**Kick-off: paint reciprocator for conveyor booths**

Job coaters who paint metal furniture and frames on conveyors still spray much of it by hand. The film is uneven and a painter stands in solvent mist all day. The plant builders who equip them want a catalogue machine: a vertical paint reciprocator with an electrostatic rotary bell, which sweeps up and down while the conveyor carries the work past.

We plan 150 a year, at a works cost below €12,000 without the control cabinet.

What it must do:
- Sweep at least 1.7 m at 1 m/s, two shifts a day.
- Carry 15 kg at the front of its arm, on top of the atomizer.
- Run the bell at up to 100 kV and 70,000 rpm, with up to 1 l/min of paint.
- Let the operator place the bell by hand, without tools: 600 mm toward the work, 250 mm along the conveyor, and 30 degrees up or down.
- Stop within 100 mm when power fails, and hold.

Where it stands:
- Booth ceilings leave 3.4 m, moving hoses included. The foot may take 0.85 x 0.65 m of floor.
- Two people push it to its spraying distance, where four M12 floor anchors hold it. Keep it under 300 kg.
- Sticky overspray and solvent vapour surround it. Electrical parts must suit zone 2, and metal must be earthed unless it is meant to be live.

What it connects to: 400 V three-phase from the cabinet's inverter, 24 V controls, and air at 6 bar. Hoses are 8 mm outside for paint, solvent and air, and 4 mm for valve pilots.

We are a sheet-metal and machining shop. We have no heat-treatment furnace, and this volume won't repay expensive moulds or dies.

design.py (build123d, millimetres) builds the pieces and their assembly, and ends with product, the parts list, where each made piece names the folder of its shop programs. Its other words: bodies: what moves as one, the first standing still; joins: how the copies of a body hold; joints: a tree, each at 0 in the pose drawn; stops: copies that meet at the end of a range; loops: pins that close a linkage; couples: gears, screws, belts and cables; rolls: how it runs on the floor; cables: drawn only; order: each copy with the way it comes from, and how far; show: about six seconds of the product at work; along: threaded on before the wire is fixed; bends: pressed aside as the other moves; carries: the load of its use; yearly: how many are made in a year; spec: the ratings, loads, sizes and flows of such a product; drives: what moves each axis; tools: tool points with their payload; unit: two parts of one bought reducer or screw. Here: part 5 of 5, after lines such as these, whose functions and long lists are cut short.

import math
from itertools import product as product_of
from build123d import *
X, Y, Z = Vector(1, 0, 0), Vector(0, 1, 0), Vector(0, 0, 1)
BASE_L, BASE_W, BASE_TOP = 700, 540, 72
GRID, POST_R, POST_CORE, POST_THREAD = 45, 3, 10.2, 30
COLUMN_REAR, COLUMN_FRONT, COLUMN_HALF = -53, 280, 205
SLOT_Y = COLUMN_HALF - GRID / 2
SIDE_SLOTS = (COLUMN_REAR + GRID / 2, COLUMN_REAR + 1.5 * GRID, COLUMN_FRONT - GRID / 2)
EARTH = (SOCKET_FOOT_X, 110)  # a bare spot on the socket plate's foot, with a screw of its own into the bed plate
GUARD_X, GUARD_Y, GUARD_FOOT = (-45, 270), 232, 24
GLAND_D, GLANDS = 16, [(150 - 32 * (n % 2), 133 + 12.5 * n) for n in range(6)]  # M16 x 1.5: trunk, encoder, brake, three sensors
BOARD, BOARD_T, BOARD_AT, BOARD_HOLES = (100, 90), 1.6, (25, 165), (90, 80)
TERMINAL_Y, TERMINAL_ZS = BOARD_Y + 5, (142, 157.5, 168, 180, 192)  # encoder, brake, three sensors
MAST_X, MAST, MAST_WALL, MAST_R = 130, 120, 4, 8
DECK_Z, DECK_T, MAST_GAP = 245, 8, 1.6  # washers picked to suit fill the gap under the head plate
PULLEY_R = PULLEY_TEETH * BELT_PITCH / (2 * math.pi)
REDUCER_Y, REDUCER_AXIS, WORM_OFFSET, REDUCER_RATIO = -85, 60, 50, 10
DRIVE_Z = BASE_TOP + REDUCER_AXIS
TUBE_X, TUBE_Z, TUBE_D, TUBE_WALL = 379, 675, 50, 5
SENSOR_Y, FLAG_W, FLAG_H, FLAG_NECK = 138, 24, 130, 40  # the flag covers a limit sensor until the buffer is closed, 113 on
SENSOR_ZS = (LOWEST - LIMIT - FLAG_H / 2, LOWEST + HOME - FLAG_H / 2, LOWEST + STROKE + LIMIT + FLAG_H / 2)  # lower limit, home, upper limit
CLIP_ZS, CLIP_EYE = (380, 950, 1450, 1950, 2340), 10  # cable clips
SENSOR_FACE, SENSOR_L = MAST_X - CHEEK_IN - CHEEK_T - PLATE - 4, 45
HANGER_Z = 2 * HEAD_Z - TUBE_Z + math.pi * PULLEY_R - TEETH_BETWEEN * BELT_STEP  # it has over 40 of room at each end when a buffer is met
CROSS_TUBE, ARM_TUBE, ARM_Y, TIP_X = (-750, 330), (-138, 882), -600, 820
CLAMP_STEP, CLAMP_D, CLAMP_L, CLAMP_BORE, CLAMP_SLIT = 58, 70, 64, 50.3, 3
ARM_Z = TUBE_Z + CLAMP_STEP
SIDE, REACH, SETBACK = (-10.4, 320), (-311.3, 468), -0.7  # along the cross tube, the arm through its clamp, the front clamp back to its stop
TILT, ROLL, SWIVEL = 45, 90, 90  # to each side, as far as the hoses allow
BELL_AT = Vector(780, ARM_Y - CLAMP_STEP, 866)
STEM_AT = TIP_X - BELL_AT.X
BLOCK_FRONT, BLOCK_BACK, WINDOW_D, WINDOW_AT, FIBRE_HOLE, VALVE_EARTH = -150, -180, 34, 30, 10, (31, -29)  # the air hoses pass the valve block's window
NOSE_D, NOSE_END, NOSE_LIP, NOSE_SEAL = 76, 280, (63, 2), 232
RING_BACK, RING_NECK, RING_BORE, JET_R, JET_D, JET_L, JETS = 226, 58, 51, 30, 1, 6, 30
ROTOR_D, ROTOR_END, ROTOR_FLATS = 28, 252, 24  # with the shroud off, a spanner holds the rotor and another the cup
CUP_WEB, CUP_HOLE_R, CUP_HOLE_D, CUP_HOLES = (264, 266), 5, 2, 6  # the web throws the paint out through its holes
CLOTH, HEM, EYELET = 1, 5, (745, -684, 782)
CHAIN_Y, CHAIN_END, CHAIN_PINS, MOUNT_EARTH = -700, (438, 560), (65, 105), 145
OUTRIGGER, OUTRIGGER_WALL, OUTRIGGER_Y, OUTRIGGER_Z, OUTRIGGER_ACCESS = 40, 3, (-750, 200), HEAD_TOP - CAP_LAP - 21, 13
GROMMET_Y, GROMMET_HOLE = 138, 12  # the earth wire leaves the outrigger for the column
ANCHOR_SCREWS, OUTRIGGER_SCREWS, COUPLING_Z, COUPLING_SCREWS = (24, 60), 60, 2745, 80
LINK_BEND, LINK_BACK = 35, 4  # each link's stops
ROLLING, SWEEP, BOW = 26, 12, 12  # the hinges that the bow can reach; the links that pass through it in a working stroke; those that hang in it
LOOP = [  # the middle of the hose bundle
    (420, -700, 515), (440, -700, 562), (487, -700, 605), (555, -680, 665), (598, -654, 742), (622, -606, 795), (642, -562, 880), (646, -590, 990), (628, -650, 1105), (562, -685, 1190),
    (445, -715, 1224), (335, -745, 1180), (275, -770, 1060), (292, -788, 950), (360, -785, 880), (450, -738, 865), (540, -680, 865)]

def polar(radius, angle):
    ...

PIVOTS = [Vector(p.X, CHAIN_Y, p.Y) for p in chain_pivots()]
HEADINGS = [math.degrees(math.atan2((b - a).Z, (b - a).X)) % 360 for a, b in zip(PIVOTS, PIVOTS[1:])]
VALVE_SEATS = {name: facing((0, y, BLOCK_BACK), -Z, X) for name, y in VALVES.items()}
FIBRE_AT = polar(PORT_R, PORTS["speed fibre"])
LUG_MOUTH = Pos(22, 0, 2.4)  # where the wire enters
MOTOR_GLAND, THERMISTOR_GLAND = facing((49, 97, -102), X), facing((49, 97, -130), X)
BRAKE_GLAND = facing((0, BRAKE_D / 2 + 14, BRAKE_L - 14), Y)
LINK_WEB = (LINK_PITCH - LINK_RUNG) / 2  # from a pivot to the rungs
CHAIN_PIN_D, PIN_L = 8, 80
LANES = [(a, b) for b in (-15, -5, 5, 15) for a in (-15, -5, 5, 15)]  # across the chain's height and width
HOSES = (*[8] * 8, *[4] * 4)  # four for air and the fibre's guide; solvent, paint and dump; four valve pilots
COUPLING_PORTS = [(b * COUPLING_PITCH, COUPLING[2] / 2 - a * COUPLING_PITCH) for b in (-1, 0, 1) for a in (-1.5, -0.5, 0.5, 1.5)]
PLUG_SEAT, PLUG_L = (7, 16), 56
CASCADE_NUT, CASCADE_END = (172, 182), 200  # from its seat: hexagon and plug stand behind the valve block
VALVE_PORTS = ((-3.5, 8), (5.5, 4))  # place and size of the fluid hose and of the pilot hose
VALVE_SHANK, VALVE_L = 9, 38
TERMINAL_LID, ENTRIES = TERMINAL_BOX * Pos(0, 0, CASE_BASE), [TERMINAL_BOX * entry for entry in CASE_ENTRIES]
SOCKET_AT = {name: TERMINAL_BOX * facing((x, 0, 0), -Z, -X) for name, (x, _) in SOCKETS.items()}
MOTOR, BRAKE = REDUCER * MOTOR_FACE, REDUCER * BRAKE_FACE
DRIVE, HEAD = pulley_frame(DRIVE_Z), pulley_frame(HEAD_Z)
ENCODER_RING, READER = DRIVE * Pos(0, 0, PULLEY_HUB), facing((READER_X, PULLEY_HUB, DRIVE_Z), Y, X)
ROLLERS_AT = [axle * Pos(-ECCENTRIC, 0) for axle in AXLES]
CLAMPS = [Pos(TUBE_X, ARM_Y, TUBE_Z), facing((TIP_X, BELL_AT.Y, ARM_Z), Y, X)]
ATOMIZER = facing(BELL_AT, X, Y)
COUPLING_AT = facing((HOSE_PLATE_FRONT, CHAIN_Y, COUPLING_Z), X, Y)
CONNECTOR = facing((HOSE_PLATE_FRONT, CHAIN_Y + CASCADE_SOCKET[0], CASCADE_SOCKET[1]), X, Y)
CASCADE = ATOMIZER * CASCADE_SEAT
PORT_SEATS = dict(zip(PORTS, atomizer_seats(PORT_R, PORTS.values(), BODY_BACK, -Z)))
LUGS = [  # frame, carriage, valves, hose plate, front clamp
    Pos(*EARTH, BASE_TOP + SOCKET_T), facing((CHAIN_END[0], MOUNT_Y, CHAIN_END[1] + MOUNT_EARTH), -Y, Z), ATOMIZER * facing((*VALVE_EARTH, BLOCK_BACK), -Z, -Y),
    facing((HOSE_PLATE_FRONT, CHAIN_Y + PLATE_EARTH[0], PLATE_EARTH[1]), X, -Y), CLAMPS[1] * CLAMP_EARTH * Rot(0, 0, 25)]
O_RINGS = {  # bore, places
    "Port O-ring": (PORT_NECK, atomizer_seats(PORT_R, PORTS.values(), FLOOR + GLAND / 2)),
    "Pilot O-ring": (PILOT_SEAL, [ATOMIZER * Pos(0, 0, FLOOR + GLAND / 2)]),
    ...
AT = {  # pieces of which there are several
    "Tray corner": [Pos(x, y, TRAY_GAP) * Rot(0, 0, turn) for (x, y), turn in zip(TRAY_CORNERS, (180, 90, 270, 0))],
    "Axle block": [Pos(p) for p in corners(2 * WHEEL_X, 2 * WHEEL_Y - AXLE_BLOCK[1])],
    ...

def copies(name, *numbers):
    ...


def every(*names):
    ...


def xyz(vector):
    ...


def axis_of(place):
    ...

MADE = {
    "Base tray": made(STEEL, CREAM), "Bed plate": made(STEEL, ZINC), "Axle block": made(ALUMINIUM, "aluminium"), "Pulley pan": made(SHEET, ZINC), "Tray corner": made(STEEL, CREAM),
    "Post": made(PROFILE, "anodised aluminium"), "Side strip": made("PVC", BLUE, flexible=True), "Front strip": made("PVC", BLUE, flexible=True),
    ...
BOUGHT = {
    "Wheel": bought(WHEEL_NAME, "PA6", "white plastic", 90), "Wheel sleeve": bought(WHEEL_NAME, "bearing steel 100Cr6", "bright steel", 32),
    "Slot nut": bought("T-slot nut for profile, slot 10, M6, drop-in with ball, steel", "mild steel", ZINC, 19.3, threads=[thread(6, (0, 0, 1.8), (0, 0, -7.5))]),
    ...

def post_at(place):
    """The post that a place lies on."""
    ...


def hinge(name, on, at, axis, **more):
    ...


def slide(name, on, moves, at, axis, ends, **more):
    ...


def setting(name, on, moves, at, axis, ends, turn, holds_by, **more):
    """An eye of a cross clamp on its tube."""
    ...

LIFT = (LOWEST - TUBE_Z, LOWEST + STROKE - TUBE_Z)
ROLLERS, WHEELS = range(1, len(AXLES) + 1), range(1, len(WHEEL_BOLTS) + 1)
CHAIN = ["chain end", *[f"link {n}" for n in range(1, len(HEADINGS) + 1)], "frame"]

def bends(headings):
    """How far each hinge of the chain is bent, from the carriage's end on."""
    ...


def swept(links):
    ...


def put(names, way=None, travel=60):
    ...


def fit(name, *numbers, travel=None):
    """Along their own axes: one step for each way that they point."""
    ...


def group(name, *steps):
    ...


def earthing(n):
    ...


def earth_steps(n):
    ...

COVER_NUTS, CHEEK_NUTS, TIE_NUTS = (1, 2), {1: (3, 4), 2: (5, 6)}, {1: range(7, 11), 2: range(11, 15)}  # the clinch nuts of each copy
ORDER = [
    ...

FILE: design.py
    group("atomizer", put(["Atomizer body-1"]), group("liner", put(["Liner-1"]), put(["Feed O-ring-1"], X, 10), put(["Inlet O-ring-1"], -X, 10)), put(["@liner"], -X, 125),
          group("feed tube", put(["Feed tube-1"]), {"put": ["Contact clip-1"], "in_place": "opened"}), put(["@feed tube"], X, 140), put(every("Contact spring", "Port O-ring", "Pilot O-ring"), X, 150),
          group("turbine", put(every("Turbine", "Turbine rotor")), {"put": ["Nose O-ring-1"], "in_place": "opened"}), put(["@turbine"], X, 140), *fit("Turbine screw", travel=150),
          put(["Bell cup-1"], X), put(["Air ring-1"], X, 70), group("shroud", put(["Shroud-1"]), {"put": ["Shroud O-ring-1"], "in_place": "opened"}), put(["@shroud"], X, 130),
          put(["Stem-1"], -Z), *fit("Stem screw"), put(["Inlet fitting-1"], -X), put(["Silencer-1"], -X, 12), put(["Paint coil-1"], -X, 30), *fit("Air fitting", travel=12),
          put(["Coil core-1"], -X, 150), put(["Cascade sleeve-1"], -X, 150),
          group("valves", put(["Valve block-1"]), *fit("Gallery plug"), put([*every("Valve"), "Trigger valve-1"], -X), put(["Outlet fitting-1"], X)),
          put(["@valves"], -X), *fit("Core screw"), put(["Cascade-1"], -X, 320)),  # both nuts of the coil are tightened in the open
    put(["@atomizer"], Z, 80),
    group("outrigger", put(["Outrigger-1"]), put(["Grommet-1"], X, 10)), put(["@outrigger"], -X), *fit("Outrigger washer", travel=60), *fit("Outrigger screw", travel=60),
    put(["Hose plate-1"], X), *fit("Hose plate washer", travel=60), *fit("Hose plate screw", travel=60),
    put(every("Chain anchor", "Hose coupling"), X), *fit("Anchor screw"), *fit("Coupling screw"), put(["Cascade socket-1"], X), put(["Cascade plug-1"], X), *earth_steps(4),
    *[{"put": [part], "in_place": "opened"} for part in (*every("Chain link")[::-1], "Chain end-1")],  # the links are sprung over each other's pins
    *fit("Chain pin", travel=PIN_L + 15),
    {"put": ["Bundle tie-1"], "in_place": "tied"},  # the hoses are laid in, led through the loose barrel, pushed home and tried for leaks
    put(["Barrel-1"], -X, 225), *fit("Barrel screw"), *earth_steps(3),
    *[{"put": [part], "in_place": "tied"} for part in every("Cover sleeve", "Cover hood")]]


def cable(d, finish, *points):
    return {"d": d, "finish": finish, "through": [["frame", xyz(at), xyz(Vector(way).normalized())] for at, way in points]}


def through_gland(n):
    x, z = GLANDS[n]
    return [((x, SLOT_Y, z), Y), ((x, GUARD_Y + 2, z), Y), ((x - 18, TERMINAL_Y + 3, z), -X)]


def out_of_box(start, n):
    """From a socket's terminals down through a gland of the terminal box."""
    bend = ENTRIES[n].position.X - start.X
    return [(start, X), (start + (bend, 0, -bend), -Z), *[((ENTRIES[n] * Pos(0, 0, z)).position, -Z) for z in (-10, 22)]]


def field_cable(d, finish, lane, *points):
    """Between the pillars, through its gland and on to its terminal at the board's edge."""
    return cable(d, finish, *points, *through_gland(lane + 1), ((BOARD_AT[0] + BOARD[0] / 2 - 2, TERMINAL_Y, TERMINAL_ZS[lane]), -X))


def down_post(x, eye, top):
    """Down the rear post through its clips."""
    return [((x, COLUMN_HALF - GRID - eye, z), -Z) for z in (top, *[clip for clip in CLIP_ZS[::-1] if clip < top], CLIP_ZS[0] - 20)]


def sensor_cable(n):
    x, y, z, (gland_x, gland_z) = SIDE_SLOTS[0] + 5 - 5 * n, SENSOR_Y - 5 * n, SENSOR_ZS[n], GLANDS[3 + n]
    return field_cable(4, "black pvc", 2 + n, ((SENSOR_FACE - SENSOR_L, SENSOR_Y, z), -X), ((COLUMN_REAR + 14, SENSOR_Y, z - 16), -Z), *down_post(x, CLIP_EYE, z - 60),
                       ((x, y, DECK_Z + 30), -Z), ((40, y, gland_z + 10), X), ((gland_x - 30, y, gland_z), X))


def point(body, at, way):
    return [body, xyz(at), xyz(Vector(way).normalized())]


def bundle(lane):
    """One lane from the anchor down the chain, round the loop and into the sleeve."""
    middle = [("frame", PIVOTS[-1] + Z * up, -Z) for up in (ANCHOR_SCREWS[1], LINK_WEB)]
    middle += [(link, (a + b) / 2, a - b) for link, a, b in zip(CHAIN[1:], PIVOTS, PIVOTS[1:])][::-1]
    middle += [("carriage" if n < 2 else "atomizer", at, Vector(b) - Vector(a)) for n, (a, at, b) in enumerate(zip(LOOP, LOOP[1:], LOOP[2:]))]
    through = []
    for body, at, way in middle:
        way = Vector(way).normalized()
        across = Y.cross(way).normalized()
        through.append(point(body, Vector(at) + across * lane[0] + way.cross(across) * lane[1], way))
    return through


def into_atomizer(mouth, window=None):
    """To a mouth at the back, or through the valve block and straight into a fitting on the body."""
    passed = [ATOMIZER * Pos(*window, z) for z in (BLOCK_BACK - VALVE_L, BLOCK_FRONT)] + [mouth * Pos(0, 0, 22)] if window else []
    return [point("atomizer", at.position, X) for at in (*passed, mouth)]


def hose(d, start, lane, end):
    return {"d": d, "finish": "white plastic", "through": [point("frame", (COUPLING_AT * Pos(start[0], -6, start[1])).position, -Z), *bundle(lane), *end]}


def cascade_cable():
    plug = (CONNECTOR * Pos(0, 0, PLUG_L)).position
    return {"d": 6, "finish": "white plastic", "through": [point("frame", plug, X), point("frame", plug + (22, -6, -24), -Z), *bundle(LANES[len(HOSES)]),
                                                           *into_atomizer(CASCADE * Pos(0, 0, CASCADE_END))]}


def earth_wires():
    """From the frame's lug up the column and along the outrigger to the hose plate, down the chain to the carriage, through the loop to the valves, and on to the front clamp."""
    frame, carriage, valves, plate, clamp = ((lug * LUG_MOUTH).position for lug in LUGS)
    way, inside = bundle(LANES[-1]), COLUMN_REAR - 0.6 * OUTRIGGER
    up = [(plate, -Y), (plate + (10, -85, 0), -Y), ((COLUMN_REAR, OUTRIGGER_Y[0] - 45, OUTRIGGER_Z - 50), Z), ((inside, OUTRIGGER_Y[0], OUTRIGGER_Z), Y), ((inside, GROMMET_Y - 30, OUTRIGGER_Z), Y),
          ((COLUMN_REAR - 2, GROMMET_Y, OUTRIGGER_Z), X), *down_post(SIDE_SLOTS[0], CLIP_EYE + 4.5, OUTRIGGER_Z - 40), (frame + (170, 15, 90), (-1, 0, -1)), (frame, -X)]
    runs = [
        [point("frame", *p) for p in up],
        [point("frame", plate, -Y), *way[:CHAIN_LEFT], point("carriage", carriage + (60, -15, -25), Z), point("carriage", carriage + (28, 0, 28), -X), point("carriage", carriage, -Z)],
        [point("carriage", carriage, Z), point("carriage", carriage + (70, -5, 10), X), *way[CHAIN_LEFT + 1:], point("atomizer", valves + (-30, -10, -16), X), point("atomizer", valves, Z)],
        [point("atomizer", valves, -Z), point("atomizer", valves + (14, -24, -12), -Y), point("atomizer", valves + (70, -62, -20), X), point("atomizer", EYELET, X - Z), point("front clamp", clamp + (-14, -16, 16), X),
         point("front clamp", clamp, -LUGS[-1].x_axis.direction)]]
    return [{"d": 3.5, "finish": "green-yellow pvc", "through": through} for through in runs]


def flow(medium, bar, inlet, outlet, bore):
    return {"of": medium, "bar": bar, "in": xyz(inlet.position), "out": xyz(outlet.position), "bore": bore}


CHAIN_LEFT = len(HEADINGS) + 4  # the point of a lane at which it has left the chain
WINDOW_WAYS = [*[(WINDOW_AT + polar(12, a)[0], polar(12, a)[1]) for a in (20, 65, 115, 160)], FIBRE_AT]
MOUTHS = [*[into_atomizer(fitting * Pos(0, 0, 4), window) for fitting, window in zip(AT["Air fitting"], WINDOW_WAYS)],
          *[into_atomizer(valve * Pos(VALVE_PORTS[0][0], 0, 26)) for valve in AT["Valve"]],
          *[into_atomizer(ATOMIZER * seat * Pos(VALVE_PORTS[1][0], 0, 26)) for seat in VALVE_SEATS.values()]]
POWER, SIGNAL = (at * Pos(0, 0, -14) for at in SOCKET_AT.values())

product = {
    "name": "Vertical paint reciprocator with electrostatic bell",
    "yearly": 150,
    "pieces": {name: {"folder": name.lower().replace(" ", "_"), **entry} for name, entry in MADE.items()} | BOUGHT,
    "bodies": {
        "frame": ["Base tray-1", "Belt-1"],
        "carriage": every("Cheek", "Cheek spacer", "Cheek screw", "Roller block", "Roller block pin", "Roller block screw", "Roller sleeve", "Eccentric bush", "Axle screw",
                          "Belt block", "Back plate", "Belt screw", "Flag", "Flag screw", "Striker", "Striker screw", "Blade spacer", "Blade",
                          "Blade screw", "Bracket", "Tube cap", "Cap bolt", "Cross tube", "Chain mount", "Chain pin", "Bundle tie", "Clamp plate") + ["Stop screw-1", *earthing(2)],
        "counterweight": every("Hanger", "Hanger screw", "Weight plate", "Guide plate", "Tie rod", "Rod washer", "Rod nut", "Half clamp plate"),
        "drive pulley": every("Drive shaft", "Worm wheel", "Circlip", "Encoder ring", "Ring set screw") + ["Pulley-1", "Pulley set screw-1", "Key-1", "Key-2"],
        "head pulley": every("Head shaft", "Pillow ring", "Pillow set screw") + ["Pulley-2", "Pulley set screw-2", "Key-3"],
        "motor shaft": every("Motor rotor", "Worm", "Brake disc"),
        "clamp": ["Cross clamp-1", *copies("Lever stud", 1, 2), *copies("Lever", 1, 2)],
        "arm": ["Arm tube-1", "Stop screw-2", "Stop screw-3"],
        "front clamp": ["Cross clamp-2", *copies("Lever stud", 3, 4), *copies("Lever", 3, 4), *earthing(5)],
        "atomizer": every("Stem", "Stem screw", "Atomizer body", "Barrel", "Barrel screw", "Valve block", "Valve", "Trigger valve", "Gallery plug", "Outlet fitting", "Paint coil", "Inlet fitting",
                          "Coil core", "Core screw", "Air fitting", "Silencer", "Cascade", "Cascade sleeve", "Feed tube", "Contact clip", "Contact spring", "Liner",
                          *O_RINGS, "Turbine", "Turbine screw", "Shroud", "Air ring", "Cover hood", "Cover sleeve") + earthing(3),
        "bell": every("Turbine rotor", "Bell cup"),
        **{f"wheel {n}": copies("Wheel", n) for n in WHEELS},
        **{f"roller {n}": copies("Roller", n) + copies("Roller tread", n) for n in ROLLERS},
        **{body: [copy] for body, copy in zip(CHAIN, every("Chain end", "Chain link"))}},
    "joins": [
        *[[corner, "Base tray-1", "weld"] for corner in every("Tray corner")],
        ["Hood side-1", "Hood-1", "weld"], ["Mast-1", "Deck-1", "weld"], ["Mast-1", "Mast flange-1", "weld"], *[[bracket, "Blade-1", "weld"] for bracket in every("Bracket")],
        *[[copy, post_at(place), "snap"] for name in ("Side strip", "Front strip") for copy, place in zip(copies(name), AT[name])],
        ["Rating plate-1", "Service panel-1", "glue"], *[[rib, "Front cover-1", "glue"] for rib in every("Cover rib")], *[[lip, rib, "glue"] for lip, rib in zip(every("Slot lip"), every("Cover rib"))],
        *[[clip, "Post-2", "clamp"] for clip in every("Cable clip")],
        *[[nut, "Front cover-1", "press"] for nut in copies("Clinch nut", *COVER_NUTS)],
        *[[nut, f"{name}-{n}", "press"] for name, nuts in (("Hood cheek", CHEEK_NUTS), ("Tie", TIE_NUTS)) for n in nuts for nut in copies("Clinch nut", *nuts[n])],
        *[[standoff, "Pulley guard-1", "press"] for standoff in every("Lid standoff", "Board standoff", "Cover nut")],
        *[[pin, f"Cheek-{k // 8 + 1}", "press"] for k, pin in enumerate(every("Roller block pin"))],
        *[[cap, "Cross tube-1", "clamp"] for cap in every("Tube cap")],
        ["Feed tube-1", "Atomizer body-1", "press"], ["Liner-1", "Atomizer body-1", "press"], ["Feed tube-1", "Liner-1", "press"], ["Bundle tie-1", "Chain pin-1", "tie"],
        ["Cover hood-1", "Shroud-1", "tie"], ["Cover sleeve-1", "Atomizer body-1", "tie"]],  # the draw cords aren't drawn
    "joints": [
        slide("lift", "frame", "carriage", (MAST_X, 0, TUBE_Z), Z, LIFT),
        slide("counterweight", "frame", "counterweight", (MAST_X, 0, HANGER_Z), Z, (-LIFT[1], -LIFT[0])),
        hinge("drive pulley", "frame", DRIVE.position, Y), hinge("head pulley", "frame", HEAD.position, Y), hinge("motor shaft", "frame", MOTOR.position, X),
        setting("side", "carriage", "clamp", CLAMPS[0].position, Y, SIDE, TILT, ["Cross clamp-1", "Cross tube-1"]),
        setting("reach", "clamp", "arm", (TUBE_X, ARM_Y, ARM_Z), X, REACH, ROLL, ["Cross clamp-1", "Arm tube-1"]),
        setting("roll", "arm", "front clamp", (TIP_X, ARM_Y, ARM_Z), X, (SETBACK, ARM_TUBE[1] - TIP_X + CLAMP_L / 2), ROLL, ["Cross clamp-2", "Arm tube-1"], comes_out=True),
        setting("swivel", "front clamp", "atomizer", CLAMPS[1].position, Z, (0, CLAMP_L), SWIVEL, ["Cross clamp-2", "Stem-1"], comes_out=True),
        hinge("bell", "atomizer", BELL_AT + X * ROTOR_END, X),
        *[hinge(f"wheel {n}", "frame", place.position, Y) for n, place in zip(WHEELS, AT["Wheel"])],
        *[hinge(f"roller {n}", "carriage", place.position, axis_of(place)) for n, place in zip(ROLLERS, ROLLERS_AT)],
        *[hinge(name, on, at, -Y, range=[round(-LINK_BACK - bend, 1), round(LINK_BEND - bend, 1)], limp=True) for name, on, at, bend in zip(CHAIN, CHAIN[1:], PIVOTS, bends(HEADINGS))][::-1]],
    "stops": [{"joint": joint, "at": at, "between": list(pair)} for joint, at, *pair in (
        ("side.slide", SIDE[0], "Cross clamp-1", "Tube cap-3"), ("side.slide", SIDE[1], "Cross clamp-1", "Stop screw-1"),
        ("reach.slide", REACH[0], "Lever-4", "Chain pin-2"), ("reach.slide", REACH[1], "Stop screw-2", "Cross clamp-1"),
        ("roll.slide", SETBACK, "Stop screw-3", "Cross clamp-2"), ("swivel.slide", 0, "Stem-1", "Cross clamp-2"))],
    "bends": [["Cover sleeve-1", copy] for copy in every("Cross tube", "Arm tube", "Cross clamp", "Lever", "Lever stud", "Chain mount", "Chain end", "Chain pin")
              + ["Tube cap-3", *copies("Chain link", 1, 2, 3, 4), *copies("Cap bolt", 5, 6), *earthing(2), *earthing(5)]]
    + [["Cover hood-1", copy] for copy in ("Cross clamp-2", "Arm tube-1")] + [[lip, "Blade-1"] for lip in every("Slot lip")],
    "rolls": {"along": xyz(X), "wheels": [[f"wheel {n}", f"Wheel-{n}"] for n in WHEELS]},  # it is pushed to its spraying distance by hand, and anchored there
    "loops": [{"between": ["chain end", "carriage"], "at": [CHAIN_END[0], CHAIN_Y, CHAIN_END[1] + z], "axis": xyz(Y)} for z in CHAIN_PINS],
    "couples": [
        {"follows": "drive pulley", "drive": "lift", "ratio": math.degrees(1 / PULLEY_R), "between": ["Pulley-1", "Clamp plate-1"], "belt": "Belt-1"},
        {"follows": "head pulley", "drive": "drive pulley", "between": ["Pulley-2", "Pulley-1"], "belt": "Belt-1"},
        {"follows": "counterweight", "drive": "lift", "ratio": -1, "between": ["Half clamp plate-1", "Clamp plate-1"], "belt": "Belt-1"},
        {"follows": "motor shaft", "drive": "drive pulley", "ratio": REDUCER_RATIO, "between": ["Worm-1", "Worm wheel-1"], "unit": True}],
    "drives": [
        {"joint": "lift", "by": ["Motor-1", "Motor rotor-1"], "rated": 620, "peak": 1200, "speed": 1000, "brake": True},
        {"joint": "bell", "by": ["Turbine-1", "Turbine rotor-1"], "rated": 0.05, "peak": 0.1, "speed": 420000}],
    "tools": [{"on": "Cross clamp-2", "at": xyz(BELL_AT + X * STEM_AT), "payload_kg": 15}],
    "carries": [{"on": ["Cross clamp-2"], "newtons": 150}],
    # Supply rails, each fused in the control cabinet, whose stop relay cuts inverter, brake, cascade and paint together:
    #   400 V three-phase from the inverter, 1.9 A (3.8 A peak): power socket in the sealed terminal box, 4 x 1.5 mm2 to the motor; its earth core also goes to the box and to the lug on the base.
    #   The motor's thermistors: signal socket in the same box, 2 x 0.5 mm2 to the motor; they trip the inverter.
    #   24 V, 0.1 A: signal socket, trunk cable, junction board; lower limit, home and upper limit sensor, each on a cable of 3 x 0.34 mm2 to its own input.
    #   24 V switched by the inverter's brake output, 1.1 A: trunk cable, junction board with a 58 V suppressor for quick closing, 2 x 0.75 mm2 to the brake.
    #   24 V, 0.1 A: trunk cable, junction board, 6 x 0.14 mm2 to the encoder, whose A and B go to the inverter's counter.
    #   24 V, 1 A from the high-voltage controller: keyed connector on the hose plate, 5 x 0.34 mm2 down the chain to the cascade.
    #   100 kV, 200 uA: the cascade's tip to the turbine, and the contact spring from there to the feed tube.
    #   Air (shaping at 3 bar; turbine, brake, bearing and four valve pilots at 6), the fibre for the speed loop, solvent, paint and dump: hose coupling, twelve hoses down the chain.
    #   Earth, 2.5 mm2: from the frame's lug to lugs on hose plate, carriage (whose rollers insulate it), valve block and front clamp.
    "cables": [
        cable(9, "orange pvc", *out_of_box(POWER.position, 0), ((-265, 70, 110), X), ((-205, 55, 170), Z), ((-150, 30, 270), (0, -3, 1)), ((MOTOR * MOTOR_GLAND * Pos(0, 0, 14)).position, -Y)),
        cable(4.5, "green-yellow pvc", *out_of_box(POWER.position + (0, 10, 18), 1), ((EARTH[0] + 58, EARTH[1] - 8, BASE_TOP + 28), -Z), ((LUGS[0] * LUG_MOUTH).position, -X)),
        cable(5, "grey pvc", *out_of_box(SIGNAL.position + (0, -10, 25), 2), ((-272, 124, 125), X), ((-232, 100, 180), Z), ((-185, 40, 280), (1, -3, 0)),
              ((MOTOR * THERMISTOR_GLAND * Pos(0, 0, 14)).position, -Y)),
        cable(9, "grey pvc", *out_of_box(SIGNAL.position, 3), ((-265, 152, 110), X), ((-170, 145, 115), X), ((COLUMN_REAR - 10, 105, 135), X), ((90, 105, GLANDS[0][1]), X), *through_gland(0),
              ((BOARD_AT[0] + 60, TERMINAL_Y + 5, 128), (-3, 0, -1)), ((BOARD_AT[0] + 22, TERMINAL_Y, 101), -X), ((BOARD_AT[0], TERMINAL_Y, BOARD_AT[1] - BOARD[1] / 2 + 2), Z)),
        field_cable(4.5, "black pvc", 0, ((READER * Pos(12, 0, 5)).position, X), ((150, 70, DRIVE_Z + 14), Y)),
        field_cable(5, "black pvc", 1, ((BRAKE * BRAKE_GLAND).position, Y), ((158, 100, GLANDS[2][1]), Y)),
        *[sensor_cable(n) for n in range(len(SENSOR_ZS))],
        *[hose(*run) for run in zip(HOSES, COUPLING_PORTS, LANES, MOUTHS)],
        {"d": 54, "finish": "clear", "through": bundle((0, 0))[CHAIN_LEFT:-1]},  # the film round the loop
        cascade_cable(),
        *earth_wires()],
    "order": ORDER,
    "show": [{"move": {"side.turn": -8, "reach.slide": 40, "roll.turn": -10, "swivel.turn": 15}, "seconds": 1},
             *[{"move": swept(abs(SWEEP - abs(SWEEP - n))) | {"bell": 500 * n}, "seconds": 0.22, "steady": True} for n in range(1, 2 * SWEEP + 1)]],
    "spec": {"grams": 220000, "volts": 400, "watts": 750,
             "flows": [flow("paint", 3, ATOMIZER * VALVE_SEATS["paint"] * Pos(VALVE_PORTS[0][0], 0, 35), ATOMIZER * Pos(CUP_HOLE_R, 0, CUP_WEB[1] - 0.5), 1.5),
                       flow("air", 6, PORT_SEATS["turbine"] * Pos(0, 0, 18), PORT_SEATS["exhaust"] * Pos(0, 0, 3), 3),
                       flow("air", 3, PORT_SEATS["shaping"] * Pos(0, 0, 18), ATOMIZER * Pos(JET_R, 0, NOSE_END - 1), JET_D)]}}
